**Background**

We are an industrial fire service that builds its own field equipment. At tank farms and collapsed halls our crews stand too close to the fire with large monitors. We need a tracked firefighting robot with a water cannon, steered by radio, which drags its own supply hoses in and stays there.

**Goals**

- Throw 200 L/s of water about 100 m, with no more than 18 bar at the inlets. Adjust from jet to fog, and throw foam.
- Aim 80° to each side and from 15° below level to 75° above, at 4°/s. Hold aim without power, and allow aiming by hand.
- Drive at 1.2 m/s, drag charged hoses with 5 kN, and climb short 20° ramps without them.
- Run three hours, a quarter of that time driving with hoses.
- Show the operator the view ahead and behind, and gas readings.
- Carry 500 N of rolled hose on each side.

**Constraints**

- Supply comes through our 80 mm hoses, each good for 35 L/s. Their claws close behind an 86 mm nose on a 79 mm shank. The waterway must stand 20 bar.
- In transport: 3.1 m long, 1.9 m wide, 1.8 m high and 3.2 t at most.
- Mean ground pressure under 40 kPa; 230 mm clear under the belly.
- Electrics sealed to IP65. The robot works in radiant heat, spray and rubble.
- Towing points take 14 kN, front and rear.
- An emergency stop must halt the tracks even if one contact fails.
- We build 40 a year, for at most USD 110,000 each in parts and labour.
- Our works cuts, folds, welds, machines and paints. Subcontractors offer castings, forgings, mouldings, extrusions, gears, springs, heat treatment, plating, printed parts and circuit boards.

# The design

**The jet sets the vehicle**

I start at the nozzle. At 11.5 bar water leaves at √(2 × 1.15 MPa / 1000 kg/m³) = 48 m/s. With a flow coefficient of 0.75, a ring gap of 5,570 mm² passes 200 L/s. The recoil is 200 kg/s × 48 m/s = 9.6 kN, and I size the structure for 11 kN. I allow 4.5 bar for the waterway, so the couplings need 16 bar.

The elevation axis stands 1,395 mm above the ground. A level jet to the side tips the robot with 11 × 1.395 = 15.3 kN m. At an estimated 2,500 kg, the weight holds 24.5 × 0.685 = 16.8 kN m about a track's middle. That is too thin. At 15° up the tipping moment drops to 12.3 kN m. So beyond 40° of slew the controller keeps the barrel at 15° or more, and higher on a slope. A wider track would help, but the 1.9 m limit leaves little to gain. But the handwheels bypass the controller: at 15° below level to the side the jet tips with 10.6 × 1.395 + 2.8 × 0.885 = 17.3 kN m, and the robot goes over. So the main pipe needs a motorised throttle valve that holds the recoil to 7.8 kN there, and to less on a slope, even without power; that gives 12.3 kN m again and costs a tenth of the flow. Straight ahead the same low jet lifts the nose with 10.6 × 1.395 + 2.8 × 1.125 = 17.9 kN m, against some 24.5 × 0.76 = 18.6 about the rear wheels, so the valve must throttle there too. Without it the controller keeps the barrel level or higher within 30° of straight ahead, where a level jet lifts with 15.3. At 30° of slew a jet 15° below level lifts with 10.6 × 0.866 × 1.395 + 2.8 × 1.098 = 15.9 kN m. On a 20° climb, with the centre of mass an estimated 0.5 m up, the weight holds only 24.5 × (0.76 × 0.94 − 0.5 × 0.34) = 13.3, so on a slope the controller keeps the barrel higher at every slew.

**Tracks, springs and drive**

Wheels lose early: pneumatic tyres press on the ground with roughly their inflation pressure, 200 kPa or so. Two tracks 280 mm wide, with 1.56 m on the ground, give 24.5 / (2 × 1.56 × 0.28) = 28 kPa.

Rigidly mounted wheels would ride badly over rubble, yet soft springs all along would let the recoil rock the hull. So each wheel has its own arm, and stiffness goes where it resists pitching. The first and last wheels on the ground get springs of 370 N/mm, the others 98 N/mm. Both kinds share one bore and one set of seats. They go in unloaded, and a jack bolt then sets the ride height. The pivot pins and stub axles are turned from 42CrMo4; the arms are laser-cut S355.

An engine would need clean air beside a fire, so I choose a battery in a sealed hull. Dragging hoses takes 5 kN plus about 2.5 kN of track resistance. Each side has a 7.5 kW motor on a 38:1 reducer, good for 860 N m at the sprocket. On a pitch radius of 183 mm, two give 9.4 kN. The ramp asks 10.7 kN, or 980 N m a side. The motors' short peak is 1,720 N m and the reducer stands 1,900. A separate housing with two tapered roller bearings 32012 carries the track's pull, so the reducer sees torque only. The housing is sand-cast in ductile iron with its flange, which lets flange face, pilot and inner bearing seat be cut in one chucking.

**Six hoses into one pipe**

At 35 L/s a hose, 200 L/s needs six. Water enters at 8.7 m/s through 70 mm bores, passes check valves and meets in a welded manifold of 304. Its 12 mm flat walls span 120 mm between the end plates. At 20 bar they bend to 2 × 120² / (2 × 12²) = 100 MPa. The DN150 pipe, 168 mm outside with a 3.5 mm wall, sees 48 MPa of hoop stress.

The pipe parts at a flange ahead of the rear lid. Manifold and lid then come off for work on the motors while the monitor stays up. The pedestal's six M12 screws carry up to about 11 kN each from the recoil.

**A cannon that stays on its axis**

A single side arm is cheaper, but a jet 150 mm off the slew axis would twist it with 1.65 kN m. Bending the arm back to the middle leaves all 200 L/s in one 104 mm bore, at 23.5 m/s. I split the water into two arms at 11.8 m/s each. The jet then passes through both axes, and neither drive holds the recoil.

Pressure loads remain. At 20 bar the water lifts the turret with 39 kN, which two crossed roller bearings hand to a ring nut. It also spreads the arms with 19 kN, which the elevation shaft ties together through needle thrust bearings. The recoil goes through two ball bearings on hollow trunnions, 5.5 kN each.

Both axes use the same worm gearbox, chain case and 150 W motor, because cost matters at 40 robots a year: one set of fixtures and one type of gear set serve 80 gearboxes. Each drive gives 560 N m. Nozzle and barrel weigh about 37 kg at a mean 0.54 m, or 195 N m, and 8 kg of water at the tip adds 130. On a 20° cross slope slewing asks about 140 N m. The rest is for seal friction. A single-start worm with a lead angle of 4.9° locks itself, and a handwheel sits on its end, with a hexagon for a ratchet outside it.

Body, arms and tee are sand-cast A356, hard-anodised. Permanent moulds would not repay at this volume, and one pattern makes both arms. Nozzle body and pattern sleeve are turned from 6061. A linear actuator of 2,500 N slides the pattern sleeve 40 mm over a fixed baffle. The foam barrel goes on that sleeve by a bayonet, so it comes off for fog and for transport.

**Hull, power and cables**

The hull is an 8 mm folded tub between 10 mm sides, welded tight, under a 12 mm top frame with gasketed lids. Covers are 3 mm sheet, laser-cut and folded. Only the ribbed roof needs a press tool and only the louvred rear face is punched. Neither the works nor the subcontractors in the brief offer these two steps, so a supplier has to be found, or ribs and louvres must give way to folds and laser-cut slots.

Three modules of 25.6 V and 206 Ah hold 15.8 kWh. Driving with hoses draws about 12.7 kW. A quarter of three hours, plus 0.5 kW of electronics throughout, comes to 11 kWh.

Two contacts of a safety relay act separately: one drops the main contactor, the other the drives' enable inputs. Cables leave the hull through glands under the deck. The monitor turns only 180° in all, so two loose loops do instead of a slip ring. Bought units include the motors, reducers, tracks, cameras, gas module and lamps. Both cameras are fixed; the front one sits low in the nose, under the jet. A spray nozzle on a mast wets the robot from its own main.

**Building it**

The hull is welded and painted first. Trays, motor-reducers and battery go down through the lids' openings; drive housings and track frames come from outside. Pedestal, lids and manifold follow, then the rear covers. The monitor is built on the bench, craned onto the riser's flange and held there by eight M16 studs. Front deck and nose go on after it. The slew worm must go in before the arms and tee, because they block the hole for its pressing anvil. The service fuses and the main contactor lie under a deck door and a hatch.

**Check against the brief**

- Flow, 16 bar at the inlets, 100 m throw, jet to fog, foam: to be tested. At a full 20 bar the ideal recoil is 12 kN, above my 11, so it must be measured before that pressure is allowed with the nozzle open.
- 20 bar waterway: pipe and manifold side walls, at 48 and 100 MPa against some 210 at which 304 yields, met by calculation; end plates, joints and castings to be pressure-tested.
- Six 80 mm inlets at 33 L/s each, against the hose's 35, with 86 mm noses on 79 mm shanks: met.
- Aim: 90° each way and 86° up, met. 15° below level is missed over much of the sweep: within 30° of straight ahead the controller keeps the barrel level or higher, and beyond 40° of slew at 15° or more. Only between the two can it go down, to 15° below level, and on a slope all these limits rise. Elsewhere it takes the throttle valve to let it down. The front camera is not in the way: a pan-tilt head would be too tall to clear the jet even right on the lid, but the fixed one ends 790 mm above the ground, some 190 mm under a barrel 18° below level.
- 5°/s, from 3,200 rpm through 64:1 and 60:1, against the 4 asked: met by calculation; seal friction to be tested. Holding without power: the worms lock at rest; their hold under the jet's vibration is to be tested. Aiming by hand: possible, with a ratchet. With the worm gear at 42%, raising the full barrel takes 325 / (60 × 0.42) = 13 N m, about 220 N at the handwheel's 58 mm radius, and the chain drags the gearmotor round as well; to be tested. So each worm's end has a 24 mm hexagon for a loose ratchet handle of 200 mm, which comes with the robot: 13 / 0.2 = 65 N, and up to 560 / (60 × 0.42 × 0.2) = 111 N if seal friction takes all that the drive has left, plus that drag; a fixed crank that long would strike the slew gearbox and the spray mast.
- Speed: 75 rpm × 16 × 72 mm = 1.44 m/s against 1.2, met. Hose drag: 6.9 kN left after track resistance, met by calculation. Ramp: within peak torque; heating to be tested.
- Staying in place: a level jet pushes with 11 / 24.5 = 0.45 of the weight. Whether the tracks grip that on wet or foam-covered ground isn't shown; it has to be tested, and the flow cut where they slip.
- Three hours: 11 of 15.8 kWh, to be tested.
- Views and gas readings: front and rear cameras and a gas module, met. The front lens stands 43 mm above the nose's floor and 13 mm behind its edge, so the nose hides only what lies more than 73° below its axis.
- Hose racks: to be load-tested.
- Size with the foam barrel off: 2.79 m long, 1.70 m wide over screw heads, and about 1.6 m high over the actuator's cable, met. With the barrel on and level, it reaches 0.47 m past the tracks.
- Mass: 2,500 kg estimated. The finished robot may come nearer 2,800, still inside 3.2 t; to be weighed.
- Ground pressure 28 kPa, or 31 at 2,800 kg; belly 265 mm: met.
- IP65 and heat: to be tested. Hull and driver box are sealed, but the covers just shed water, so all electrics outside the two, above all the monitor's motors and the actuator, are bought sealed to IP65.
- Towing: 57 MPa at a lug's root; the hull plate behind the rear lug is to be pull-tested.
- Emergency stop: two separate paths, to be tested.
- Cost: not costed, so the limit of USD 110,000 stays open; parts and labour have to be priced before release. The shared gearboxes, single arm pattern and laser-cut plate serve it.

One limit touches the brief's tank farms, where vapour can gather: the monitor's motors and the marker lamps are not flameproof, so the robot as a whole is not fit for explosive atmospheres, and that need is missed. All electrics, those in the hull included, must be explosion-protected for the zone they enter; the added mass and cost have to be worked out.

Apart from the loose ratchet handle, which has yet to join its bought parts, the model that follows lacks two things: this protection, and the throttle valve, whose size, pressure loss and way of following the handwheels without power have to be worked out. Both must be in it before release.

design.py (build123d, millimetres) builds the pieces and their assembly, and ends with product, the parts list, where each made piece names the folder of its shop programs. Its other words: bodies: what moves as one, the first standing still; joins: how the copies of a body hold; joints: a tree, each at 0 in the pose drawn; stops: copies that meet at the end of a range; couples: gears, screws, belts and cables; springs: their two ends; cables: drawn only; order: each copy with the way it comes from, and how far; show: about six seconds of the product at work; carries: the load of its use; yearly: how many are made in a year; spec: the ratings, loads, sizes and flows of such a product; drives: what moves each axis; tools: tool points with their payload. Part 1 of 6:

FILE: design.py
"""Tracked firefighting robot with a 200 L/s water cannon. x right, y forward from the rear plate, z up."""
import functools
from math import acos, asin, atan, atan2, cos, degrees, hypot, pi, radians, sin, sqrt, tan

from build123d import *


SIDES = (1, -1)  # right, left
CUT = Mode.SUBTRACT
PITCH = {3: 0.5, 4: 0.7, 5: 0.8, 6: 1, 8: 1.25, 10: 1.5, 12: 1.75, 16: 2, 20: 2.5}
CLEAR = {3: 3.4, 4: 4.5, 5: 5.5, 6: 6.6, 8: 9, 10: 11, 12: 13.5, 16: 17.5, 20: 21}
G3, G12, G14 = (87.9, 2.309), (20.96, 1.814), (13.16, 1.337)  # ISO 228 pipe threads: major diameter, pitch
CORD, GROOVE = 3, 4  # O-ring cord and groove width
GLAND_DEPTH = 2.5  # from the groove's root to the sealed bore
LEAD_IN, LEAD_IN_ANGLE = 2, 30  # the chamfer that takes an O-ring into its bore
SEAT_LEAD_IN = 1  # the chamfer that takes a bearing or a cap into its seat
GASKET_FREE, GASKET_T = 2.5, 2  # flat rubber as cut, and as squeezed
CLINCH = {4: (5.4, 7.9, 2), 5: (6.4, 8.7, 2), 6: (8.7, 11, 4)}  # self-clinching nuts: hole, body, height


def polar(r, angle, centre=(0, 0)):
    return centre[0] + r * cos(radians(angle)), centre[1] + r * sin(radians(angle))


def circle_of(count, d, first=0, centre=(0, 0)):
    return [polar(d / 2, first + 360 * k / count, centre) for k in range(count)]


def both(*points):
    """The points, then their mirror images in x, so that half an outline closes."""
    return [*points, *((-p[0], *p[1:]) for p in reversed(points) if p[0])]


def corners(x, y):
    return [(x, y), (-x, y), (-x, -y), (x, -y)]


def moved(points, x=0, y=0):
    return [(p[0] + x, p[1] + y, *p[2:]) for p in points]


# Hull
HULL_HALF, HULL_LENGTH, HULL_BOTTOM, HULL_TOP, HULL_CHAMFER = 500, 2540, 265, 638, 76
TUB_T, TUB_R, WALL_T, TOP_T, LID_T = 8, 12, 10, 12, 10
HULL_INSIDE, HULL_RIM, FLOOR = HULL_HALF - WALL_T, HULL_TOP - TOP_T, HULL_BOTTOM + TUB_T
HULL_LINE = [(0, HULL_RIM), (0, HULL_BOTTOM + HULL_CHAMFER), (HULL_CHAMFER, HULL_BOTTOM), (HULL_LENGTH - HULL_CHAMFER, HULL_BOTTOM), (HULL_LENGTH, HULL_BOTTOM + HULL_CHAMFER), (HULL_LENGTH, HULL_RIM)]
BULKHEADS, CABLE_WAY, CABLE_WAYS, POWER_HOLE = (1140, 1472), (220, 56), [(x, 580) for x in (-250, 0, 250)], 22
BAYS, LID, HATCH = (530, 2010), (900, 1020), (820, 940)
LID_SCREWS = [(s * 430, -490 + 196 * k) for s in SIDES for k in range(6)] + [(-258 + 172 * k, s * 490) for s in SIDES for k in range(4)]
LID_TOP = HULL_TOP + GASKET_T + LID_T
SERVICE_HATCH, SERVICE_OPENING, SERVICE_HATCHES, SERVICE_T = (296, 480), (232, 416), both((245, 765)), 6
SERVICE_SCREWS = [(s * 132, -224 + 112 * k) for s in SIDES for k in range(5)] + [(0, s * 224) for s in SIDES]
HULL_GLANDS = [(s * 445, 1180 + 52 * k) for s in SIDES for k in range(6)]
HAND_HATCH, HAND_HOLE, HAND_HOLES = (220, 300), (156, 236), both((310, (sum(BULKHEADS) + TUB_T) / 2))  # into the middle bay, beside the glands
HAND_SCREWS = [(s * 94, v) for s in SIDES for v in (-134, -45, 45, 134)] + [(0, s * 134) for s in SIDES]
FLOOR_RAILS, FLOOR_RAIL = (470, 940, 1580, 2100, 2170, 2425), (830, 40, 16)
RAIL_TOP, RAIL_HOLES = FLOOR + FLOOR_RAIL[2], both((80, 0), (170, 0), (330, 0), (392, 0))
PANEL_Z, PANEL_T, BUTTON_X, BUTTON_D = 471, 6, 39, 22
PANEL_LINE, PANEL_OPENING = both((84, 83), (96, 62), (96, -62), (84, -83)), (140, 130)
PANEL_SCREWS = both((77, 74), (87, 53), (87, 0), (87, -53), (77, -74)) + [(0, 74), (0, -74)]
PILOT_LAMPS, PILOT_TAIL = both((BUTTON_X, -60)), 24
SOCKET_X, SOCKET_Z, SOCKET_FLANGE, SOCKET_HOLE, SOCKET_SCREWS = 287, 486, 100, 58, circle_of(4, 88, 45)
SOCKET_RIM, CAP_DEPTH, CAP_SEAL_T = 22, 21, 6  # the seal is squeezed to 5
REAR_LUG_Z, FRONT_LUG_X, FRONT_LUG_Z, LUG_T, LUG_EYE = 368, 390, 560, 25, (-16, 36)
LUG_RIB, LUG_RIB_FOOT = (16, 50), 352  # flat bar behind each front lug

# Running gear
TRACK_X, TRACK_WIDTH, TRACK_PITCH, BAND_T, TRACK_T, TRACK_LINKS = 685, 280, 72, 23, 45, 81
SPROCKET, SPROCKET_TEETH, END_WHEEL_R, DISC_T = (205, 450), 16, 172, 25
PITCH_R = SPROCKET_TEETH * TRACK_PITCH / (2 * pi)
IDLER, CARRIERS, CARRIER_D = (2461, 450), [(960, 632), (1710, 632)], 110  # the idler stands where the 81 links are taut
WHEEL_D, RIM_D, TREAD, ROLLING_R = 170, 150, 68, 84.5  # the tyres sink into the track
WHEEL_Z = TRACK_T + ROLLING_R
STATIONS = [(385, WHEEL_Z, 1), (885, WHEEL_Z, -1), (1180, WHEEL_Z, 1), (1670, WHEEL_Z, -1), (1945, WHEEL_Z, -1), (2230, WHEEL_Z + 70, -1)]  # y, z, side of the pivot
ARM_REACH, ARM_DROP, ARM_X, ARM_T, ARM_TRAVEL = 170, 180, 556, 25, (-6, 12)  # droop and bump from the ride height
PIVOTS = [(y + way * ARM_REACH, z + ARM_DROP) for y, z, way in STATIONS]
SPRING_U, SEAT_V, SEAT_T, STOP_U, STOP_V = 140, -75, 10, 20, 90  # from the pivot, toward the wheel and up
SPRING_X, SPRING_SEAT_D = 562, 75
STOP_D, BUFFER_D, BUFFER_BORE, PIN_SPIGOT, AXLE_SPIGOT = 44, 48, 36, 50, 40
# The jet's recoil pitches and rolls the hull, so the first and last wheel on the ground have springs of 370 N/mm, the others of 98 N/mm. At ride height they press with 5.5 and 1.5 kN.
# With 11 kN of recoil and the track's pull on the rear wheel, no arm swings more than 10.5 of its 12 degrees.
SPRING, END_SPRING, END_STATIONS = (76, 12, 8.25), (86, 17, 7), (0, 4)  # outside, wire, active coils; both have one bore, for the same seats
SPRING_FITTED, SPRING_FREE = 205, 220
JACK_GAP, JACK_HOLE, JACK_SOCKET, JACK_LENGTH = 20, 16.5, 18, 80  # with its jack bolt backed off, a spring goes in unloaded
BRACKET_V, BRACKET, BRACKET_T = SEAT_V + 2 * SEAT_T + SPRING_FITTED + JACK_GAP, (70, 80), 20
FRAME_T = 16
FRAME_X = HULL_HALF + FRAME_T
FRAME_SCREWS = [(y, 590) for y in (430, 720, 1100, 1420, 1950, 2380)] + [(y, 300) for y in (635, 1050, 1425, 1850, 2010, 2380)] + [(IDLER[0], IDLER[1] + s * 115) for s in SIDES]
WHEEL_IN, WHEEL_WIDTH, WHEEL_BORE, INNER_SEAT, OUTER_SEAT = 572, 226, 44, 4, 173  # seats: from the wheel's inner face
JOURNAL_X, JOURNAL_D, JOURNAL_LENGTH, BOSS_D, BUSH_D, BUSH_FLANGE = 530, 45, 100, 70, 52, 3
JOURNAL_R, BACK_WELD = 2, 6  # the radius at the journal's shoulder, and how far the spigot ends short of the frame's back
BUSH_FLANGE_D, DUST_RING, NIPPLE_AT = 62, (60.5, 3.7), 58  # square rubber rings stretched over the bushes' flanges, and the grease nipple between them
SLIDE_T, SLIDE_ENDS, SLIDE_SCREWS, SLIDE_WASHER_T = 25, (-134, 40), [(u, v) for u in (-96, -18) for v in (-62, 62)], 6
TENSION_TRAVEL, TENSION_V, BLOCK_Y = (-34, 16), 39, 2520  # slid back, the idler leaves 60 mm of slack to fit the track
HUB_X, HUB_LENGTH, HUB_SEAT, HUB_SCREWS = 630, 130, 75, circle_of(6, 140)
DISC_X = TRACK_X - DISC_T / 2
B6205, B6207, B6209, B6002, SLEW_BEARING = (25, 52, 15), (35, 72, 17), (45, 85, 19), (15, 32, 9), (160, 200, 20)  # bore, outside, width
B32012, B30202, B61824 = (60, 95, 23), (15, 35, 11.75), (120, 150, 16)
AXK3552, LS3552_T, KMK7 = (35, 52, 4), 3.5, (52, 9)  # needle thrust bearing with its two washers, raceway washer, and shaft nut
TIGHT = 0.02  # interference of a bearing's pressed ring: N7 in a bore, m5 on a shaft
PLATE_X, PLATE_TOP, PLATE_ENDS, PLATE_R, PLATE_CREASE, PLATE_LEAN, RIM_WIDTH, RIM_SWEEP, RIM_TAIL = 847.5, 615, (SPROCKET[0], 2405), 165, 290, 5, 18, 135, 12  # the rim lies 7 mm inside the track's loop
STANDOFFS = [(520, 540), (960, 540), (960, 310), (1790, 540), (2262, 540)]
STANDOFF_D, PIVOT_STANDOFF = 30, 4  # the fifth pivot carries a stand-off too

# Track drive
HOUSING_SCREWS, HOUSING_FLANGE, HOUSING_PILOT, HOUSING_D, SPROCKET_SCREWS = circle_of(8, 240, 22.5), 20, 160, 128, circle_of(8, 100, 22.5)
HOUSING_RIM, HOUSING_WEB, HOUSING_ENDS, HOUSING_CORE, HOUSING_DRAFT = 280, (200, 23), (-16, 146), 84, 1.5
DRIVE_SEATS, SEAL_X, SHAFT_END, HUB_END, SHAFT_FLANGE_X, DRIVE_KEY_X = (507, 605), 635, 309, 488, 650, 400
DRIVE_SHIM_T = 1.5
HUB_SHOULDER = HUB_END + DRIVE_SHIM_T
SHAFT_NUT, SEAL_LAND, NUT_ROOM, GRUB_HOLE = 14, 70, 116, 6
MOTOR_X, MOTOR_Y, MOTOR_LENGTH, BRAKE_LENGTH, DRIVE_RATIO = 380, 400, 300, 70, 38
MOTOR_FLANGE, MOTOR_SCREWS = (190, 190), circle_of(4, 215, 45)

# Covers
SHEET, BEND_R, RAIL_T, RAIL_HEIGHT, COVER_SCREW_Z = 3, 4, 6, 40, 658
COVER_LENGTH, SHOULDER, SHOULDER_RISE, ROOF, ROOF_RISE, ROOF_HALF = 500, 885, 0.16, 970, 0.085, 334
FACET_FALL = (ROOF - SHOULDER) / (HULL_HALF - ROOF_HALF)
RIB_TOP, RIB_VALLEY, RIBS, RIB_FOOT, RIB_START = 1010, 992, ((47, 117), (207, 256)), 312, 8
LOUVRE, LOUVRES = (62, 14, 5), [(s * x, 683 + 20 * k) for s in SIDES for x in (365, 443) for k in range(4)]
VENTS = [(28 + 17.5 * k, z) for z, first in ((719, 0), (792, 0), (863, 7)) for k in range(first, 25)]
COVER_WINDOW, DRAIN_NOTCH = both((288, 682), (288, 775), (135, 944)), (26, 34)
INLET_PANEL_SCREWS = both((134, 957), (226, 870), (305, 768), (305, 660)) + [(0, 957)]
REAR_SCREW_X, COVER_SCREWS_Y, DECK_SCREWS_Y, NOSE_SCREWS_Y = 451, (50, 470), (600, 1240, 1380, 1960), (2130, 2470)
DECK_TOP, DECK_HALF, DECK_SHOULDER, DECK_END = 960, 400, 890, 2060
RACK_Y, RACK_X, RACK_CORNER, RACK_KINK, RACK_BOTTOM, RACK_TOP, RACK_FLOOR = (COVER_LENGTH + DECK_END) / 2, 793, 586, 578, 810, 1010, 870
RACK_END = (DECK_END - COVER_LENGTH) / 2
RACK_SCREWS, RACK_BRACKET = [(x, z) for x in (520, 538) for z in (900, 935)], (50, 6, 830, 125)  # leg, wall, foot, height
NOSE_BACK, NOSE_FRONT, NOSE_HIGH, NOSE_LOW, RECESS_HALF, RECESS_FLOOR = DECK_END + SHEET + 1.5, HULL_LENGTH - SHEET, 950, 815, 300, 712
RECESS_BACK = 2210  # the foot of the slope
DECK_SLOTS, LATCH_Z, LATCH_SCREWS, KEEPER_SCREW = both((352, 1800)), 990, (442, 484), 511
DOOR, DOOR_OPENING, DOOR_AT = (306, 530), (282, 474), SERVICE_HATCHES[1]  # over the left hatch and the fuses
DOOR_SCREWS = [(x, s * 253) for s in SIDES for x in (-120, 0, 120)]
NOSE_CROWN = [(HULL_HALF, -25), (455, 0), (335, 0), (RECESS_HALF, -35)]  # x, and height from the crown
LAMPS, LAMP_SCREWS, MARKERS = both((400, 735)), circle_of(3, 92, 90), both((272, 668))
NOSE_SCREW_X, NOSE_TAB_Z, RANGER_Z, NOSE_STUDS = 478, 765, 694, both((195, 696)) + [(148, 690)]

# Deck fittings
POST, POST_SIZE, POST_WALL, POST_TOP, POST_PLATE, POST_SCREWS, HEAD_SCREWS = (226, 670), 140, 4, 1282, 6, corners(82, 82), corners(92, 36)
HEAD_LINE, HEAD_HEIGHT, LENS_Z, LENS_SCREWS = both((75, -92, 10), (117, -50, 10), (117, 58, 10), (88, 88, 10)), 76, 35, both((42, -30))
ANTENNA, ANTENNA_BOSS, BOSS_BAR = (432, 106), 26, 56
BEACON_CABLE, BEACON_HOLE = -96, 14
BEACON_Y, BEACON_SCREWS, MAST_Y, MAST_TOP, MAST_D, MAST_BORE = 349, corners(62, 40), 930, 1395, 22, 10
CAMERA_Y, CAMERA_CABLES, CAMERA_PAD = 2410, (0, 2365), (116, 40, 8)  # low in the nose, where the barrel clears it at any aim

# Waterway
INLETS = both((76, 882), (76, 734), (219, 774))
COUPLING_Y, VALVE_Y, VALVE_LENGTH, FITTINGS = -113, 8, 112, both((18, 806))
COLLAR_LENGTH, SPIGOT_SEAT, SPIGOT_THREAD, COUPLING_BORE, SHANK_D, NOSE_D, NOSE_START, RELEASE_STROKE = 46, 28, (78, 1.5), 70, 79, 86, 96, 10
SPANNER_HOLE, SPANNER_Z = (8, 5), 22  # for a hook spanner
FITTING_TAIL, FITTING_HEX, FITTING_NOSE = 26, 7, 20
MANIFOLD_Y, MANIFOLD_Z, MANIFOLD_FLAT, MANIFOLD_R, MANIFOLD_DEPTH, MANIFOLD_T, SHELL_T = 180, 808, 165, 135, 120, 20, 12
MANIFOLD_FRONT = MANIFOLD_Y + 2 * MANIFOLD_T + MANIFOLD_DEPTH
STAYS, STAY_D, DRAIN_Z, FOOT_X, FOOT_ANGLE, FOOT_HOLES, FOOT_HOLE_Y = both((150, 835)), 30, 700, 170, (60, 6, 120), (-35, 35), 34
PIPE_D, PIPE_T, PIPE_Z, ELBOW_R = 168, 3.5, 770, 152.4  # DN150 schedule 10
NIPPLE_HOLE, NIPPLE_TOP, SPRAY_VALVE_TOP = 22.25, 895, 935
PEDESTAL_T, CHEEK_X, COLLAR_Z, PEDESTAL_SCREWS = 12, 105, 930, [(s * 142, y) for s in SIDES for y in (-135, 0, 135)]
FLANGE_D, FLANGE_HOLES, FLANGE_T, FLANGE_HEIGHT, STUD_LENGTH = 250, circle_of(8, 210, 22.5), 24, 50, 70  # eight M16 on a circle of 210, as EN 1092 DN125 PN16
FACE_GROOVE, STUD_HOLE, STUD_DEPTH = 184, 18, 20

# Monitor
MONITOR_Y, BASE_Z, BODY_Z, CROSS_Z, PAD_Z = 1310, 1056, 1156, 1266, 1360
ELEVATION_Y, ELEVATION_Z, ELEVATION = 200, 1395, 25
BASE_FLANGE, SLEW_SEAT, SEAL_BORE, BASE_BORE, SLEEVE_LIP = 30, 46, 158, 144, 186
SLEW_THREAD, SLEW_NUT_D, SLEW_NUT_T, SLEW_SHOULDER = (160, 1.5), SLEEVE_LIP - 0.2, 12, 170
SLEW_SEAL, NUT_RING, PIN_HOLES = (SLEW_SHOULDER, 190, 10), 6.5, circle_of(4, 170, 22.5)
GREASE_GROOVE, WEEP_D, WEEP_X, WEEP_Z = (203, 4), 5, 86, 6
SWIVEL_SCREWS, SWIVEL_FLANGE, BODY_FLANGE = circle_of(8, 235, 22.5), 12, 16
PORT_X, PORT_D, PORT_DEPTH, WATER_D, PORT_RING = 92, 116, 20, 104, 174
YOKE_SPAN, YOKE_ANGLE = hypot(ELEVATION_Y, ELEVATION_Z - CROSS_Z), degrees(atan2(ELEVATION_Z - CROSS_Z, ELEVATION_Y))
YOKE_PAD, YOKE_FLANGE, YOKE_SCREWS = 116, 22, [polar(76, a) for a in (85, 150, 210, 275)]
YOKE_DOWELS, DOWEL, DOWEL_SLIP = [polar(74, s * 50) for s in SIDES], (10, 30), 10.06
PAD_D, PAD_T, PAD_BORE, PAD_CIRCLE = 104, 24, 48, 76
PAD_SCREWS, CAP_SCREWS = circle_of(8, PAD_CIRCLE, YOKE_ANGLE), circle_of(4, PAD_CIRCLE, 45)
SHAFT_D, SQUARE, SHAFT_HEX, WEB_T = 36, 27, 41, 22  # squares as ISO 5211
NECK, NECK_FLANGE, NECK_BORE, NECK_DEPTH, NECK_SCREWS, SPIDER_T = 150, 178, 130, 32, circle_of(6, 154, 30), 20
NOZZLE_FLANGE, SLIDE_D, NOZZLE_LIP, BELL_START, BELL_RIM, BELL_SPIGOT, PATTERN_STROKE = 16, 136, 430, 275, 400, 232, 40
SPIGOT_END, SLEEVE_END, GUIDE_BANDS, GUIDE_WIDTH, GUIDE_T, NOZZLE_BORE = 440, NOZZLE_LIP + 44, (282, 408), 15, 1.5, 116
BAYONET_PIN, BAYONET_Z, BAYONET_R, BAYONET_TURN, PLUNGER_Z, PLUNGER_HOLE = (8, 20), 412, 122, 45, 428, 6.2
COLLAR_END, COLLAR_R, COLLAR_TAPER, CONE_START, CONE_END, TUBE_D, TUBE_T, TUBE_SOCKET, BARREL_TIP = 570, 130, 5, 595, 965, 160, 4, 60, 1640
WING_T, WING_SCREWS, ACTUATOR_N, BRACKET_PLATE = 6, (50, 140, 215), 120, 10
ACTUATOR_SCREWS, LUG_SCREWS = [(ACTUATOR_N, s * 32) for s in SIDES], [(81, s * 18) for s in SIDES]

# Worm gearbox and chain case, alike for slew and elevation
MODULE, WHEEL_TEETH, WORM_PD, BACKLASH, WHEEL_FACE, WHEEL_HUB = 2.5, 60, 29, 0.2, 22, 36
LEAD_ANGLE = degrees(asin(MODULE / WORM_PD))
WHEEL_PD, WORM_LEAD = WHEEL_TEETH * MODULE / cos(radians(LEAD_ANGLE)), pi * MODULE / cos(radians(LEAD_ANGLE))
WORM_X, WORM_Z, WORM_HALF, WORM_SEAT, WORM_END = -(WHEEL_PD + WORM_PD) / 2, 32, 22, 31, 224
HANDLE_HEX = (24, 16)  # across flats, length
BOX_R, BOX_ROOM, BOX_FLOOR, BOX_TOP, BOX_BACK, BOX_FRONT, BOX_OUT = 92, 80, 10, 58, -76, 50, -118
THRUST_D, THRUST_T = 58, 4  # the flange of an elevation bush
SHIM_T, BUSH_COLLAR = 1, (54, 3)
HUB_Z, END_WASHER, BOX_COVER_T, BOX_DOME, BOX_STEP = BOX_FLOOR + AXK3552[2], 6, 6, 17, (18, 14)
BOX_COVER_SCREWS, BOX_NOSE_SCREWS, ENCODER_SCREWS = [polar(86, a) for a in (0, 60, 120, 240, 300)], [polar(25, a) for a in (45, 135, 315)], circle_of(3, 68)
CASE_Y, CASE_WIDTH, CASE_DEPTH, CASE_FLOOR, CASE_WALL, CASE_LID = 130, 76, 42, 10, 6, 4
CHAIN_PITCH, CHAIN_TEETH, CHAIN_Y, CHAIN_HUB = 9.525, 16, 27, 24  # ISO 606 06B
CHAIN_CENTRES, CHAIN_R = 25 * CHAIN_PITCH, CHAIN_PITCH / 2 / sin(pi / CHAIN_TEETH)
SLEW_CASE_ANGLE, CASE_CIRCLE = -112.5, 52
CASE_SCREWS, CASE_LID_SCREWS = circle_of(4, CASE_CIRCLE, -SLEW_CASE_ANGLE / 2 - 45), [(CHAIN_CENTRES * k / 3, 0) for k in (1, 2)]
DRIVER_BOX, DRIVER_AT, DRIVER_FLOOR, BOARD_PILLAR = (150, 80, 60), (25, -103, 1286), 6, 12
DRIVER_BOARD, DRIVER_HOLES, DRIVER_LID_SCREWS, DRIVER_FIXING = (116, 62), corners(54, 27) + [(0, 27), (0, -27)], corners(69, 34), corners(30, 18)
END_GLANDS, LOW_GLANDS, FEED_GLAND = [(y, 44) for y in (-18, 0, 18)], [(x, 44) for x in (-39, -13, 39)], (13, 44)

# Battery and electronics
MODULE_X, MODULE_SIZE, MODULE_FOOT, BATTERY_Y, CASE_TOP = (-250, 0, 250), (230, 480, 220), 80, (FLOOR_RAILS[2] + FLOOR_RAILS[3]) / 2, 545
MODULE_FEET, MODULE_POLES = corners(MODULE_FOOT, BATTERY_Y - FLOOR_RAILS[2]), both((70, 40 - MODULE_SIZE[1] / 2))
POLE_X, POLE_Y, POLE_TOP, POWER = MODULE_X[2] + MODULE_POLES[0][0], BATTERY_Y + MODULE_POLES[0][1], RAIL_TOP + MODULE_SIZE[2] + 8, 13  # the pack's end poles, and its 50 mm2 leads
POWER_Z, FUSE_EAR, FUSE_LENGTH = POLE_TOP + POWER / 2, 3, 70
TRAY_T, EAR = 8, 4
TRAY_TOP = RAIL_TOP + TRAY_T
UNITS = {  # length, width, height, screws, places
    "Motor drive": (190, 220, 75, 4, [(135, 610), (-135, 610)]), "Contactor": (70, 66, 74, 2, [(-195, 765)]), "Main fuse": (90, 40, 45, 2, [(-195, 826)]),
    "Auxiliary fuse": (70, 26, 30, 2, [(-195, 868)]), "Charge fuse": (70, 26, 30, 2, [(-195, 904)]), "Charge contactor": (60, 50, 55, 2, [(-50, 904)]),
    "Precharge resistor": (70, 30, 25, 2, [(-60, 765)]), "Converter 24 V": (170, 90, 50, 2, [(135, 790)]), "Converter 12 V": (110, 56, 35, 2, [(135, 885)]),
    "Safety relay": (100, 45, 60, 2, [(-50, 822)]), "Fuse block": (90, 70, 50, 2, [(-322, 890)]),
    "Battery manager": (160, 90, 30, 2, [(-230, 2245)]), "Radio": (130, 90, 32, 2, [(230, 2245)]), "Video encoder": (120, 70, 30, 2, [(230, 2360)]),
    "Network switch": (110, 60, 28, 2, [(0, 2385)]), "Safety barrier": (100, 50, 60, 2, [(-230, 2360)]), "Tilt sensor": (40, 40, 25, 2, [(-118, 2385)]),
    "Gas sensor module": (110, 150, 90, 2, [(335, 430)]), "Probe transmitter": (70, 40, 25, 2, [(190, 2410)])}
POWER_UNITS, CONTROL_UNITS = list(UNITS)[:11], list(UNITS)[11:-2]
CONTROL_BOARD, CONTROL_Y, CONTROL_HOLES, BOARD_T = (140, 90), 2250, corners(65, 40) + [(0, 40), (0, -40)], 1.6
POWER_TRAY_SCREWS, CONTROL_TRAY_SCREWS = [(s * 170, y) for s in SIDES for y in FLOOR_RAILS[:2]] + [(-330, FLOOR_RAILS[1])], [(s * 330, y) for s in SIDES for y in FLOOR_RAILS[4:]]


def unit_holes(name):
    length, width, _, screws, _ = UNITS[name]
    return corners(length / 2 + 8, width / 2 - 20) if screws == 4 else both((length / 2 + 8, 0))


def unit_screws(*names):
    return [p for name in names for at in UNITS[name][4] for p in moved(unit_holes(name), *at)]


def shoulder(y):
    return SHOULDER + SHOULDER_RISE * y


def roof(y):
    return ROOF + ROOF_RISE * y


def roof_half(y):
    return HULL_HALF - (roof(y) - shoulder(y)) / FACET_FALL


def facet(x, y):
    return shoulder(y) + (HULL_HALF - x) * FACET_FALL


def collar_radius(s):
    return COLLAR_R - (s - BELL_RIM) * tan(radians(COLLAR_TAPER))


# Planes and features


def level(z):
    return Plane.XY.offset(z)


def beside(x):
    """Faces +x; its own x and y are the product's y and z."""
    return Plane.YZ.offset(x)


def across(y):
    """Faces -y; its own x and y are the product's x and z."""
    return Plane.XZ.offset(-y)


def ahead(y):
    """Faces +y; its own x is the product's -x, its own y the product's z."""
    return Plane((0, y, 0), (-1, 0, 0), (0, 1, 0))


def under(z):
    """Faces down; its own y is the product's -y."""
    return Plane((0, 0, z), (1, 0, 0), (0, 0, -1))


def flipped(points):
    return [(x, -y) for x, y in points]


def outline(points, on=Plane.XY):
    """A closed outline; a third number rounds that corner."""
    with BuildSketch(on) as s:
        Polygon(*[p[:2] for p in points], align=None)
        for r in {p[2] for p in points if len(p) > 2}:
            fillet([v for v in s.vertices() if any(p[2:] == (r,) and hypot(v.X - p[0], v.Y - p[1]) < 1e-4 for p in points)], r)
    return s.sketch


def prism(points, depth, on=Plane.XY, mode=Mode.ADD):
    extrude(outline(points, on), depth, dir=on.z_dir, mode=mode)


def pads(size, places, depth, on=Plane.XY, r=0, mode=Mode.ADD):
    with BuildSketch(on) as s:
        with Locations(*places):
            RectangleRounded(*size, r) if r else Rectangle(*size)
    extrude(s.sketch, depth, dir=on.z_dir, mode=mode)


def rounds(d, places, depth, on=Plane.XY, mode=Mode.ADD):
    with BuildSketch(on) as s:
        with Locations(*places):
            Circle(d / 2)
    extrude(s.sketch, depth, dir=on.z_dir, mode=mode)


def slots(length, width, places, depth, on=Plane.XY, angle=0, mode=CUT):
    with BuildSketch(on) as s:
        with Locations(*places):
            SlotOverall(length, width, rotation=angle)
    extrude(s.sketch, depth, dir=on.z_dir, mode=mode)


def holes(d, places, depth, on):
    """From the plane into the piece."""
    rounds(d, places, -depth, on, CUT)


def tapped(d, places, depth, on):
    """Blind threads, drilled three pitches deeper."""
    holes(d, places, depth, on)
    holes(d - PITCH[d], places, depth + 3 * PITCH[d], on)


def spin(*profile, on=Plane.XY, mode=Mode.ADD):
    """Revolves radii and heights about the plane's normal."""
    revolve(outline(profile, Plane(on.origin, on.x_dir, -on.y_dir)), Axis(on.origin, on.z_dir), mode=mode)


def stepped(start, steps, lead, inside):
    """Radii and heights of a row of (diameter, end) steps, with a lead-in chamfer on each outer corner."""
    line = []
    for k, (d, end) in enumerate(steps):
        way, z = (1 if inside else -1), (steps[k - 1][1] if k else start)
        proud = [not 0 <= j < len(steps) or way * (steps[j][0] - d) > 2.5 * lead for j in (k - 1, k + 1)]
        line += [(d / 2 + way * lead, z), (d / 2, z + lead)] if d and lead and proud[0] else [(d / 2, z)]
        line += [(d / 2, end - lead), (d / 2 + way * lead, end)] if d and lead and proud[1] else [(d / 2, end)]
    return line


def turned(start, outside, bore=None, lead=0.5, on=Plane.XY, mode=Mode.ADD):
    """A round piece from its steps outside and inside: (diameter, end), from start upward."""
    spin(*stepped(start, outside, lead, False), *stepped(start, bore or [(0, outside[-1][1])], lead, True)[::-1], on=on, mode=mode)


def ring_groove(bore, middle, on=Plane.XY):
    """A groove for the O-ring that seals in this bore."""
    root = bore / 2 - GLAND_DEPTH
    spin((root, middle - GROOVE / 2), (bore / 2 + 1, middle - GROOVE / 2), (bore / 2 + 1, middle + GROOVE / 2), (root, middle + GROOVE / 2), on=on, mode=CUT)


def lead_in(d, on, depth=LEAD_IN):
    """Chamfers the mouth of a bore, from the plane into the piece."""
    spin((0, 0), (d / 2 + depth * tan(radians(LEAD_IN_ANGLE)), 0), (d / 2, -depth), (0, -depth), on=on, mode=CUT)


def hexagon(af, start, end, on=Plane.XY, mode=Mode.ADD):
    prism(circle_of(6, af / cos(pi / 6)), end - start, on.offset(start), mode)


def folded(facets, out, t=SHEET, r=BEND_R):
    """Sheet folded through a chain of flat facets on its outer skin; out is the way that the first one faces."""
    facets = [[Vector(p) for p in f] for f in facets]
    faces = [Face(Wire.make_polygon(f)) for f in facets]
    normals, bends, middles = [faces[0].normal_at() * (1 if faces[0].normal_at().dot(Vector(out)) > 0 else -1)], [], [f.center() for f in faces]
    for k in range(len(faces) - 1):
        a, b = [p for p in facets[k] if any((p - q).length < 1e-6 for q in facets[k + 1])]
        along = (b - a).normalized()
        into = [(c - a - along * (c - a).dot(along)).normalized() for c in middles[k:k + 2]]
        normals.append(along.cross(into[1]) * -along.cross(into[0]).dot(normals[k]))
        angle, skin = normals[k].get_angle(normals[k + 1]), (r + t if into[1].dot(normals[k]) < 0 else -r)
        roots = [Plane(a + way * abs(skin) * tan(radians(angle / 2)), z_dir=way) for way in into]
        faces[k:k + 2] = [f.split(root, Keep.TOP) for f, root in zip(faces[k:k + 2], roots)]
        bends.append((roots, along, angle, skin))
    solids = [Solid.extrude(f, n * -t) for f, n in zip(faces, normals)]
    for k, (roots, along, angle, skin) in enumerate(bends):
        spans = [[(Vector(v) - root.origin).dot(along) for v in f.vertices() if abs((Vector(v) - root.origin).dot(root.z_dir)) < 1e-4] for f, root in zip(faces[k:], roots)]
        a, b = (roots[0].origin + along * s for s in (max(map(min, spans)), min(map(max, spans))))
        solids.append(Solid.revolve(Face(Wire.make_polygon([a, b, b - normals[k] * t, a - normals[k] * t])), angle, Axis(a - normals[k] * skin, normals[k].cross(normals[k + 1]))))
    add(solids[0].fuse(*solids[1:], tol=1e-4).clean())


def strip(line, start, end, on):
    """The facets of a section that runs along the plane's normal."""
    return [[on.from_local_coords((*p, z)) for p, z in ((a, start), (b, start), (b, end), (a, end))] for a, b in zip(line, line[1:])]


def triangles(size, places, on):
    for at in places:
        prism(moved([(-size[0] / 2, 0, 5), (size[0] / 2, 0, 5), (0, size[1], 5)], *at), -SHEET, on, CUT)


O = [(0, 0)]


# Hull


def make_hull_tub():
    with BuildPart() as p:
        folded(strip(HULL_LINE, -HULL_INSIDE, HULL_INSIDE, Plane.YZ), (0, -1, 0), TUB_T, TUB_R)
        pads(PANEL_OPENING, [(0, PANEL_Z)], -TUB_T, across(0), 12, CUT)
        holes(6, moved(PANEL_SCREWS, 0, PANEL_Z), TUB_T, across(0))
        for side in SIDES:
            holes(SOCKET_HOLE, [(side * SOCKET_X, SOCKET_Z)], TUB_T, across(0))
            holes(5, moved(SOCKET_SCREWS, side * SOCKET_X, SOCKET_Z), TUB_T, across(0))
    return p.part


def make_hull_side():
    with BuildPart() as p:
        prism([HULL_LINE[0], *((*c, TUB_R + TUB_T) for c in HULL_LINE[1:-1]), HULL_LINE[-1]], WALL_T, beside(0))
        holes(HOUSING_PILOT + 0.5, [SPROCKET], WALL_T, beside(WALL_T))
        holes(CLEAR[12], moved(HOUSING_SCREWS, *SPROCKET), WALL_T, beside(WALL_T))
        holes(10, FRAME_SCREWS, WALL_T, beside(WALL_T))
    return p.part


def make_bulkhead():
    with BuildPart() as p:
        prism(both((HULL_INSIDE - 12, FLOOR), (HULL_INSIDE, FLOOR + 12), (HULL_INSIDE, HULL_RIM - 12), (HULL_INSIDE - 12, HULL_RIM)), -TUB_T, across(0))
        slots(*CABLE_WAY, CABLE_WAYS, -TUB_T, across(0))
        holes(POWER_HOLE, both((POLE_X, POWER_Z)), TUB_T, across(0))
    return p.part


def make_edge_trim():
    length, width = CABLE_WAY
    with BuildPart() as p:
        for lip, start, end in ((1, -TUB_T - 2, -TUB_T), (0, -TUB_T, 0), (4, 0, 3)):
            slots(length + 2 * lip, width + 2 * lip, O, end - start, level(start), mode=Mode.ADD)
        slots(length - 6, width - 6, O, TUB_T + 5, level(-TUB_T - 2))
    return p.part


def make_top_frame():
    with BuildPart() as p:
        pads((2 * HULL_HALF, HULL_LENGTH), [(0, HULL_LENGTH / 2)], -TOP_T)
        pads(HATCH, [(0, y) for y in BAYS], -TOP_T, r=20, mode=CUT)
        holes(10, [at for y in BAYS for at in moved(LID_SCREWS, 0, y)], TOP_T, Plane.XY)
        holes(12, moved(PEDESTAL_SCREWS, 0, MONITOR_Y), TOP_T, Plane.XY)
        holes(20, HULL_GLANDS, TOP_T, Plane.XY)
        pads(HAND_HOLE, HAND_HOLES, -TOP_T, r=20, mode=CUT)
        holes(8, [at for hole in HAND_HOLES for at in moved(HAND_SCREWS, *hole)], TOP_T, Plane.XY)
    return p.part


def lid(size, t, d, screws, opening=None):
    """A lid; with an opening, its gasket."""
    with BuildPart() as p:
        pads(size, O, t, r=20)
        holes(CLEAR[d], screws, t, level(t))
        if opening:
            pads(opening, O, t, r=20, mode=CUT)
    return p.part


def make_front_lid():
    with BuildPart() as p:
        add(lid(LID, LID_T, 10, LID_SCREWS))
        holes(5, moved(unit_screws("Probe transmitter"), 0, -BAYS[1]), LID_T, level(LID_T))
    return p.part


def make_lid_gasket():
    return lid(LID, GASKET_FREE, 10, LID_SCREWS, HATCH)


def make_service_hatch():
    return lid(SERVICE_HATCH, SERVICE_T, 8, SERVICE_SCREWS)


def make_hatch_gasket():
    return lid(SERVICE_HATCH, GASKET_FREE, 8, SERVICE_SCREWS, SERVICE_OPENING)


def make_hand_hatch():
    return lid(HAND_HATCH, SERVICE_T, 8, HAND_SCREWS)


def make_hand_hatch_gasket():
    return lid(HAND_HATCH, GASKET_FREE, 8, HAND_SCREWS, HAND_HOLE)


FOOT_SCREWS = [(s * FOOT_X + u, MANIFOLD_FRONT + FOOT_HOLE_Y) for s in SIDES for u in FOOT_HOLES]


def make_rear_lid():
    with BuildPart() as p:
        add(lid(LID, LID_T, 10, LID_SCREWS))
        for x, y in moved(SERVICE_HATCHES, 0, -BAYS[0]):
            pads(SERVICE_OPENING, [(x, y)], LID_T, r=20, mode=CUT)
            holes(8, moved(SERVICE_SCREWS, x, y), LID_T, level(LID_T))
        holes(10, moved(FOOT_SCREWS, 0, -BAYS[0]), LID_T, level(LID_T))
        holes(5, moved(unit_screws("Gas sensor module"), 0, -BAYS[0]), LID_T, level(LID_T))
    return p.part


def make_floor_rail():
    with BuildPart() as p:
        pads(FLOOR_RAIL[:2], O, FLOOR_RAIL[2])
        holes(8, RAIL_HOLES, FLOOR_RAIL[2], level(FLOOR_RAIL[2]))
    return p.part


def cover_rail(start, end, screws):
    """Flat bar on edge along x, which the covers are screwed to."""
    with BuildPart() as p:
        pads((end - start, RAIL_T), [((start + end) / 2, 0)], RAIL_HEIGHT)
        holes(6, [(x, COVER_SCREW_Z - HULL_TOP) for x in screws], RAIL_T, across(-RAIL_T / 2))
    return p.part


RAIL_X = HULL_HALF - SHEET - RAIL_T / 2
SIDE_SCREWS_Y = COVER_SCREWS_Y + DECK_SCREWS_Y + NOSE_SCREWS_Y


def make_side_rail():
    return cover_rail(20, HULL_LENGTH - 20, SIDE_SCREWS_Y)


def make_end_rail():
    return cover_rail(-35, 15, [0])


def make_tow_lug():
    with BuildPart() as p:
        prism([(18, 0), (18, 60, 22), (LUG_EYE[0] - 23, 60, 22), (LUG_EYE[0] - 23, 16, 10), (-18, 0)], -LUG_T, across(-LUG_T / 2))
        holes(20, [LUG_EYE], LUG_T, across(-LUG_T / 2))
    return p.part


def make_lug_rib():
    with BuildPart() as p:
        pads(LUG_RIB, O, HULL_RIM - LUG_RIB_FOOT)
    return p.part


def make_shackle():
    """Bow shackle of 16 mm stock; the pin lies along y and the bow hangs toward -x."""
    with BuildPart() as p:
        with BuildLine() as bow:
            Line((-12, 22), (-26, 22))
            turn = JernArc((-26, 22), (-1, 0), 14, -42)
            rise = (turn @ 1).Y / cos(radians(42))
            JernArc(turn @ 1, turn % 1, rise, 264)
            JernArc(((turn @ 1).X, -(turn @ 1).Y), (cos(radians(42)), sin(radians(42))), 14, -42)
            Line((-26, -22), (-12, -22))
        with BuildSketch(Plane((-12, 22, 0), z_dir=(-1, 0, 0))):
            Circle(8)
        sweep(path=bow.wire())
        for y in (31, -13):
            turned(0, [(40, 18)], lead=2, on=across(y))
        holes(19.4, O, 35, across(-35))
        holes(19, O, 35, across(0))
    return p.part


def make_shackle_pin():
    with BuildPart() as p:
        turned(-31, [(19, 31), (27, 39)], lead=1, on=across(0))
    return p.part


def make_button_panel():
    with BuildPart() as p:
        prism(PANEL_LINE, PANEL_T)
        holes(CLEAR[6], PANEL_SCREWS, PANEL_T, level(PANEL_T))
        holes(BUTTON_D, both((BUTTON_X, 0)), PANEL_T, level(PANEL_T))
        holes(8, PILOT_LAMPS, PANEL_T, level(PANEL_T))
    return p.part


def make_panel_gasket():
    with BuildPart() as p:
        prism(PANEL_LINE, GASKET_FREE)
        pads(PANEL_OPENING, O, GASKET_FREE, r=12, mode=CUT)
        holes(CLEAR[6], PANEL_SCREWS, GASKET_FREE, level(GASKET_FREE))
    return p.part


def make_stop_button_base():
    with BuildPart() as p:
        turned(-45, [(19, -PANEL_T - 2), (BUTTON_D, 0), (40, 14)])
    return p.part


def make_stop_button():
    with BuildPart() as p:
        spin((0, 14), (11, 14), (11, 22), (18, 24), (18, 33, 4), (0, 35))
    return p.part


def make_key_switch():
    with BuildPart() as p:
        turned(-45, [(19, -PANEL_T - 2), (BUTTON_D, 0), (38, 8), (28, 14)])
        pads((8, 26), O, 12, level(14), 3)
    return p.part


def make_pilot_lamp():
    with BuildPart() as p:
        spin((0, -PILOT_TAIL), (4, -PILOT_TAIL), (4, 0), (6.5, 0), (6.5, 2), (4, 3), (3, 5.5, 2), (0, 6))
    return p.part


def make_rear_socket():
    """The shell that the charging socket and the isolator share."""
    with BuildPart() as p:
        turned(-70, [(56, 0), (SOCKET_FLANGE, 6), (64, SOCKET_RIM)], [(0, 8), (46, SOCKET_RIM)])
        holes(CLEAR[5], SOCKET_SCREWS, 6, level(6))
    return p.part


def make_socket_cap():
    with BuildPart() as p:
        turned(0, [(74, 26), (12, 32)], [(64, 17), (65, CAP_DEPTH), (0, 32)], 1)
    return p.part


def make_socket_gasket():
    with BuildPart() as p:
        rounds(SOCKET_FLANGE, O, GASKET_FREE)
        holes(SOCKET_HOLE, O, GASKET_FREE, level(GASKET_FREE))
        holes(CLEAR[5], SOCKET_SCREWS, GASKET_FREE, level(GASKET_FREE))
    return p.part


def make_cap_seal():
    with BuildPart() as p:
        rounds(61, O, CAP_SEAL_T)
    return p.part


def label(size):
    with BuildPart() as p:
        pads(size, O, 1, r=2)
    return p.part


def make_label_plate():
    return label((42, 20))


def make_name_plate():
    return label((155, 16))


def make_hull_gland():
    with BuildPart() as p:
        turned(-14, [(20, 0), (24, 28)], [(11, 28)])
        hexagon(27, 0, 7)
        holes(11, O, 7, level(7))
    return p.part


# Track drive


def housing_hub():
    """Radii and heights of the hub and its web, which stay as cast."""
    web, end = HOUSING_WEB[1], HOUSING_ENDS[1]
    return [(HOUSING_WEB[0] / 2, web), (HOUSING_D / 2 + (end - web) * tan(radians(HOUSING_DRAFT)), web, 10), (HOUSING_D / 2, end)]


def make_drive_housing():
    """One casting with its flange, so that flange face, pilot and inner seat are cut in one chucking"""
    (inner, outer), (start, end), rim, pilot = DRIVE_SEATS, HOUSING_ENDS, HOUSING_RIM / 2, HOUSING_PILOT / 2 - 0.025
    bore = [(NUT_ROOM, inner - 3 - HULL_HALF), (B32012[1] - TIGHT, inner + B32012[2] - HULL_HALF), (HOUSING_CORE, outer - HULL_HALF), (B32012[1] - TIGHT, SEAL_X - HULL_HALF), (100, end)]
    with BuildPart() as p:
        spin((pilot - 1, start), (pilot, start + 1), (pilot, 0), (rim - 1, 0), (rim, 1), (rim, HOUSING_FLANGE), (HOUSING_WEB[0] / 2, HOUSING_FLANGE), *housing_hub(), *stepped(start, bore, 1, True)[::-1])
        holes(CLEAR[12], HOUSING_SCREWS, HOUSING_FLANGE, level(HOUSING_FLANGE))
        holes(GRUB_HOLE, [(0, inner - SHAFT_NUT + 3 - HULL_HALF)], HOUSING_PILOT / 2, beside(HOUSING_PILOT / 2))  # for the key that locks the shaft's nut
    return p.part


DRIVE_KEY, MOTOR_KEY, WORM_KEY, PINION_KEY = (14, 9, 100, 5.5), (10, 8, 45, 5), (5, 5, 80, 3), (5, 5, 20, 3)  # DIN 6885: width, height, length, depth in the shaft


def keyseat(key, d, middle, on=Plane.XY):
    slots(key[2], key[0], [(0, middle)], key[3] + 1, Plane(on.origin + on.x_dir * (d / 2 - key[3]), on.y_dir, on.x_dir), 90)


def keyway(key, d, start, end, on=Plane.XY):
    top = d / 2 - key[3] + key[1] + 0.3
    pads((top, key[0]), [(top / 2, 0)], end - start, on.offset(start), mode=CUT)


def key_at(key, d, middle):
    return Pos(d / 2 - key[3], 0, middle)


@functools.cache
def make_key(key):
    with BuildPart() as p:
        slots(key[2], key[0], O, key[1], Plane.YZ, 90, Mode.ADD)
    return p.part


def make_drive_shaft():
    with BuildPart() as p:
        turned(SHAFT_END, [(49.98, HUB_SHOULDER), (B32012[0], DRIVE_SEATS[0] - 1), (57, DRIVE_SEATS[0] + 3), (B32012[0] + TIGHT, DRIVE_SEATS[1] + B32012[2]), (SEAL_LAND, SHAFT_FLANGE_X), (130, DISC_X), (59.8, DISC_X + DISC_T)], lead=1)
        keyseat(DRIVE_KEY, 50, DRIVE_KEY_X)
        holes(12, SPROCKET_SCREWS, DISC_X - SHAFT_FLANGE_X, level(DISC_X))
        tapped(16, O, 28, under(SHAFT_END))
    return p.part


def make_shaft_nut():
    with BuildPart() as p:
        spin((30, 0), (40, 0), (40, SHAFT_NUT - 3), (35.5, SHAFT_NUT), (30, SHAFT_NUT))
        for a in range(0, 360, 90):
            pads((6, 7), [(40, 0)], SHAFT_NUT, Plane.XY.rotated((0, 0, a)), mode=CUT)
    return p.part


def make_drive_shim():
    """A pack, picked from 0.5 to 3 thick to suit the hull's plate, so that the hollow shaft is clamped where its own bearings hold it"""
    return washer(62, 50, DRIVE_SHIM_T)

def make_shaft_seal():
    with BuildPart() as p:
        spin((35, 0), (37, 0), (39, 7), (46, 7), (46, 0), (50, 0), (50, 10), (35, 10))
    return p.part


def make_sprocket():
    with BuildPart() as p:
        with BuildSketch():
            Circle(END_WHEEL_R)
            with PolarLocations(0, SPROCKET_TEETH):
                add(outline([(END_WHEEL_R - 4, -16), (END_WHEEL_R + 25, -7, 4), (END_WHEEL_R + 25, 7, 4), (END_WHEEL_R - 4, 16)]))
        extrude(amount=DISC_T)
        holes(60.2, O, DISC_T, level(DISC_T))
        holes(CLEAR[12], SPROCKET_SCREWS, DISC_T, level(DISC_T))
        holes(56, circle_of(8, 230), DISC_T, level(DISC_T))
    return p.part


REDUCER_FACE, PINION_Y = MOTOR_Y - SPROCKET[0], 62


def make_reducer_case():
    """The output axis is z, the motor lies toward +x"""
    motor = Plane((REDUCER_FACE, 0, MOTOR_X), (0, 1, 0), (1, 0, 0))
    with BuildPart() as p:
        prism([(-112, -115, 60), (REDUCER_FACE - 16, -115, 20), (REDUCER_FACE - 16, 115, 20), (-112, 115, 60)], 178, level(288))
        turned(466, [(270, HULL_INSIDE)])
        pads(MOTOR_FLANGE, O, -16, motor, 14)
        turned(288, [(70.1, 298), (206, 456), (70.1, 482), (HOUSING_PILOT, HULL_INSIDE)], lead=0, mode=CUT)
        turned(PINION_Y - REDUCER_FACE - 2, [(80, -95), (50.1, -4), (110, 0)], lead=0, on=motor, mode=CUT)
        holes(12, HOUSING_SCREWS, 24, level(HULL_INSIDE))
        holes(10, MOTOR_SCREWS, 22, motor)
    return p.part


def make_reducer_wheel():
    with BuildPart() as p:
        spin((25, SHAFT_END - 1), (28, SHAFT_END - 1), (28, 290), (35, 290), (35, 299), (100, 299), (100, 341), (PINION_Y - 4, 349), (35, 349), (35, HUB_END), (25, HUB_END))
        keyway(DRIVE_KEY, 50, 330, HUB_END)
    return p.part


def make_reducer_pinion():
    with BuildPart() as p:
        spin((0, PINION_Y - REDUCER_FACE), (31, PINION_Y - REDUCER_FACE), (38, -96), (25, -96), (25, -5), (15.99, -5), (15.99, -66), (0, -66))
        keyway(MOTOR_KEY, 32, -66, -5)
    return p.part


def make_motor_stator():
    with BuildPart() as p:
        pads(MOTOR_FLANGE, O, 14, r=14)
        holes(100, O, 14, level(14))
        turned(-4, [(109.9, 0), (150, 60), (180, MOTOR_LENGTH)], [(32.1, 30), (112, MOTOR_LENGTH - 24), (25.1, MOTOR_LENGTH)])
        for a in range(0, 360, 20):
            pads((8, 6), [(92, 0)], MOTOR_LENGTH - 80, level(70).rotated((0, 0, a)))
        pads((30, 90), [(100, 0)], 80, level(150), 6)
        holes(CLEAR[10], MOTOR_SCREWS, 14, level(14))
    return p.part


def make_motor_rotor():
    with BuildPart() as p:
        turned(-64, [(32, 30.5), (110, MOTOR_LENGTH - 24.5), (25, MOTOR_LENGTH + 20), (120, MOTOR_LENGTH + 30), (25, MOTOR_LENGTH + BRAKE_LENGTH), (12, MOTOR_LENGTH + BRAKE_LENGTH + 25)])
        keyseat(MOTOR_KEY, 32, -36)
    return p.part


def make_motor_brake():
    with BuildPart() as p:
        turned(0, [(165, BRAKE_LENGTH)], [(40, 19.7), (124, 30.3), (26, BRAKE_LENGTH)], 0)
    return p.part


def make_motor_encoder():
    with BuildPart() as p:
        turned(0, [(70, 36)], [(30, 1), (12.1, 26), (0, 36)], 0)
    return p.part


# Tracks and running gear

ENDS = [(SPROCKET, END_WHEEL_R), *((STATIONS[k][:2], ROLLING_R) for k in (0, 4, 5)), (IDLER, END_WHEEL_R), *((c, CARRIER_D / 2) for c in CARRIERS[::-1])]
LEAVES = [(degrees(atan2(b[1] - a[1], b[0] - a[0])) - degrees(acos((r - s) / hypot(b[0] - a[0], b[1] - a[1])))) % 360 for (a, r), (b, s) in zip(ENDS, ENDS[1:] + ENDS[:1])]


def track_loop(out):
    """The outline that lies so far outside the wheels."""
    with BuildSketch(Plane.YZ) as s:
        with BuildLine():
            for k, (centre, r) in enumerate(ENDS):
                following, radius = ENDS[(k + 1) % len(ENDS)]
                CenterArc(centre, r + out, LEAVES[k - 1], (LEAVES[k] - LEAVES[k - 1]) % 360)
                Line(polar(r + out, LEAVES[k], centre), polar(radius + out, LEAVES[k], following))
        make_face()
    return s.sketch


def track_links(shift):
    """A place on the inner face at each pitch, with z pointing out of the loop; the count starts behind the sprocket."""
    out, runs = PITCH_R - END_WHEEL_R, []
    for k, (centre, r) in enumerate(ENDS):
        following, radius = ENDS[(k + 1) % len(ENDS)]
        runs += [((r + out) * radians((LEAVES[k] - LEAVES[k - 1]) % 360), centre, r, LEAVES[k - 1], True), (sqrt(hypot(following[0] - centre[0], following[1] - centre[1]) ** 2 - (r - radius) ** 2), centre, r, LEAVES[k], False)]
    length, places = sum(run[0] for run in runs), []
    for link in range(TRACK_LINKS):
        s = (PITCH_R * radians(180 - LEAVES[-1]) + (link + shift) * length / TRACK_LINKS) % length
        for run, centre, r, angle, wraps in runs:
            if s <= run:
                break
            s -= run
        angle += degrees(s / (r + out)) * wraps
        places.append(Plane((0, *polar(0 if wraps else s, angle + 90, polar(r, angle, centre))), (1, 0, 0), (0, *polar(1, angle))).location)
    return places


def make_track():
    """Rubber track with steel cores: a pair of tread lugs and of guide lugs on each core, a sprocket hole between two."""
    half = TRACK_WIDTH / 2
    with BuildPart() as tread:
        for z, size, middle in ((BAND_T - 5, (half - 20, 48), half / 2 + 9), (TRACK_T, (half - 32, 32), half / 2 + 8)):
            with BuildSketch(level(z)):
                with Locations((middle, 0)):
                    Rectangle(*size)
        loft(ruled=True)
    with BuildPart() as guide:
        prism([(-18, 4), (18, 4), (7, -20), (-7, -20)], 22, beside(17))
    with BuildPart() as hole:
        pads((30, 40), O, BAND_T + 10, level(-5))
    with BuildPart() as p:
        extrude(track_loop(BAND_T), half, both=True)
        extrude(track_loop(0), half, both=True, mode=CUT)
        add([at * Rot(0, 0, a) * lug.part for at in track_links(0.5) for a in (0, 180) for lug in (tread, guide)])
        add([at * hole.part for at in track_links(0)], mode=CUT)
        split(bisect_by=Plane.XY)
    return p.part


STOPS = [(y - way * STOP_U, z + STOP_V) for (y, z), (_, _, way) in zip(PIVOTS, STATIONS)]
SLIDE_BOLTS = moved(SLIDE_SCREWS, *IDLER)


def make_track_frame():
    top = [p for y, z in CARRIERS[::-1] for p in ((y + 80, HULL_RIM), (y + 35, z + 42, 25), (y - 35, z + 42, 25), (y - 80, HULL_RIM))]
    with BuildPart() as p:
        prism([(360, HULL_RIM, 15), (360, HULL_BOTTOM, 15), HULL_LINE[3], HULL_LINE[4], (HULL_LENGTH, HULL_RIM, 15), *top], FRAME_T, beside(0))
        face = beside(FRAME_T)
        holes(CLEAR[10], FRAME_SCREWS, FRAME_T, face)
        holes(PIN_SPIGOT + 0.2, PIVOTS, FRAME_T, face)
        holes(STANDOFF_D + 0.2, STANDOFFS, FRAME_T, face)
        holes(AXLE_SPIGOT + 0.2, CARRIERS + STOPS, FRAME_T, face)
        holes(16, SLIDE_BOLTS, FRAME_T, face)
    return p.part


def threaded_end(z, length=27):
    """The steps of an M20 end that starts at z, with its relief."""
    return [(16.4, z + 5), (20, z + length)]


JOURNAL_END = JOURNAL_X + JOURNAL_LENGTH + 0.3 - FRAME_X
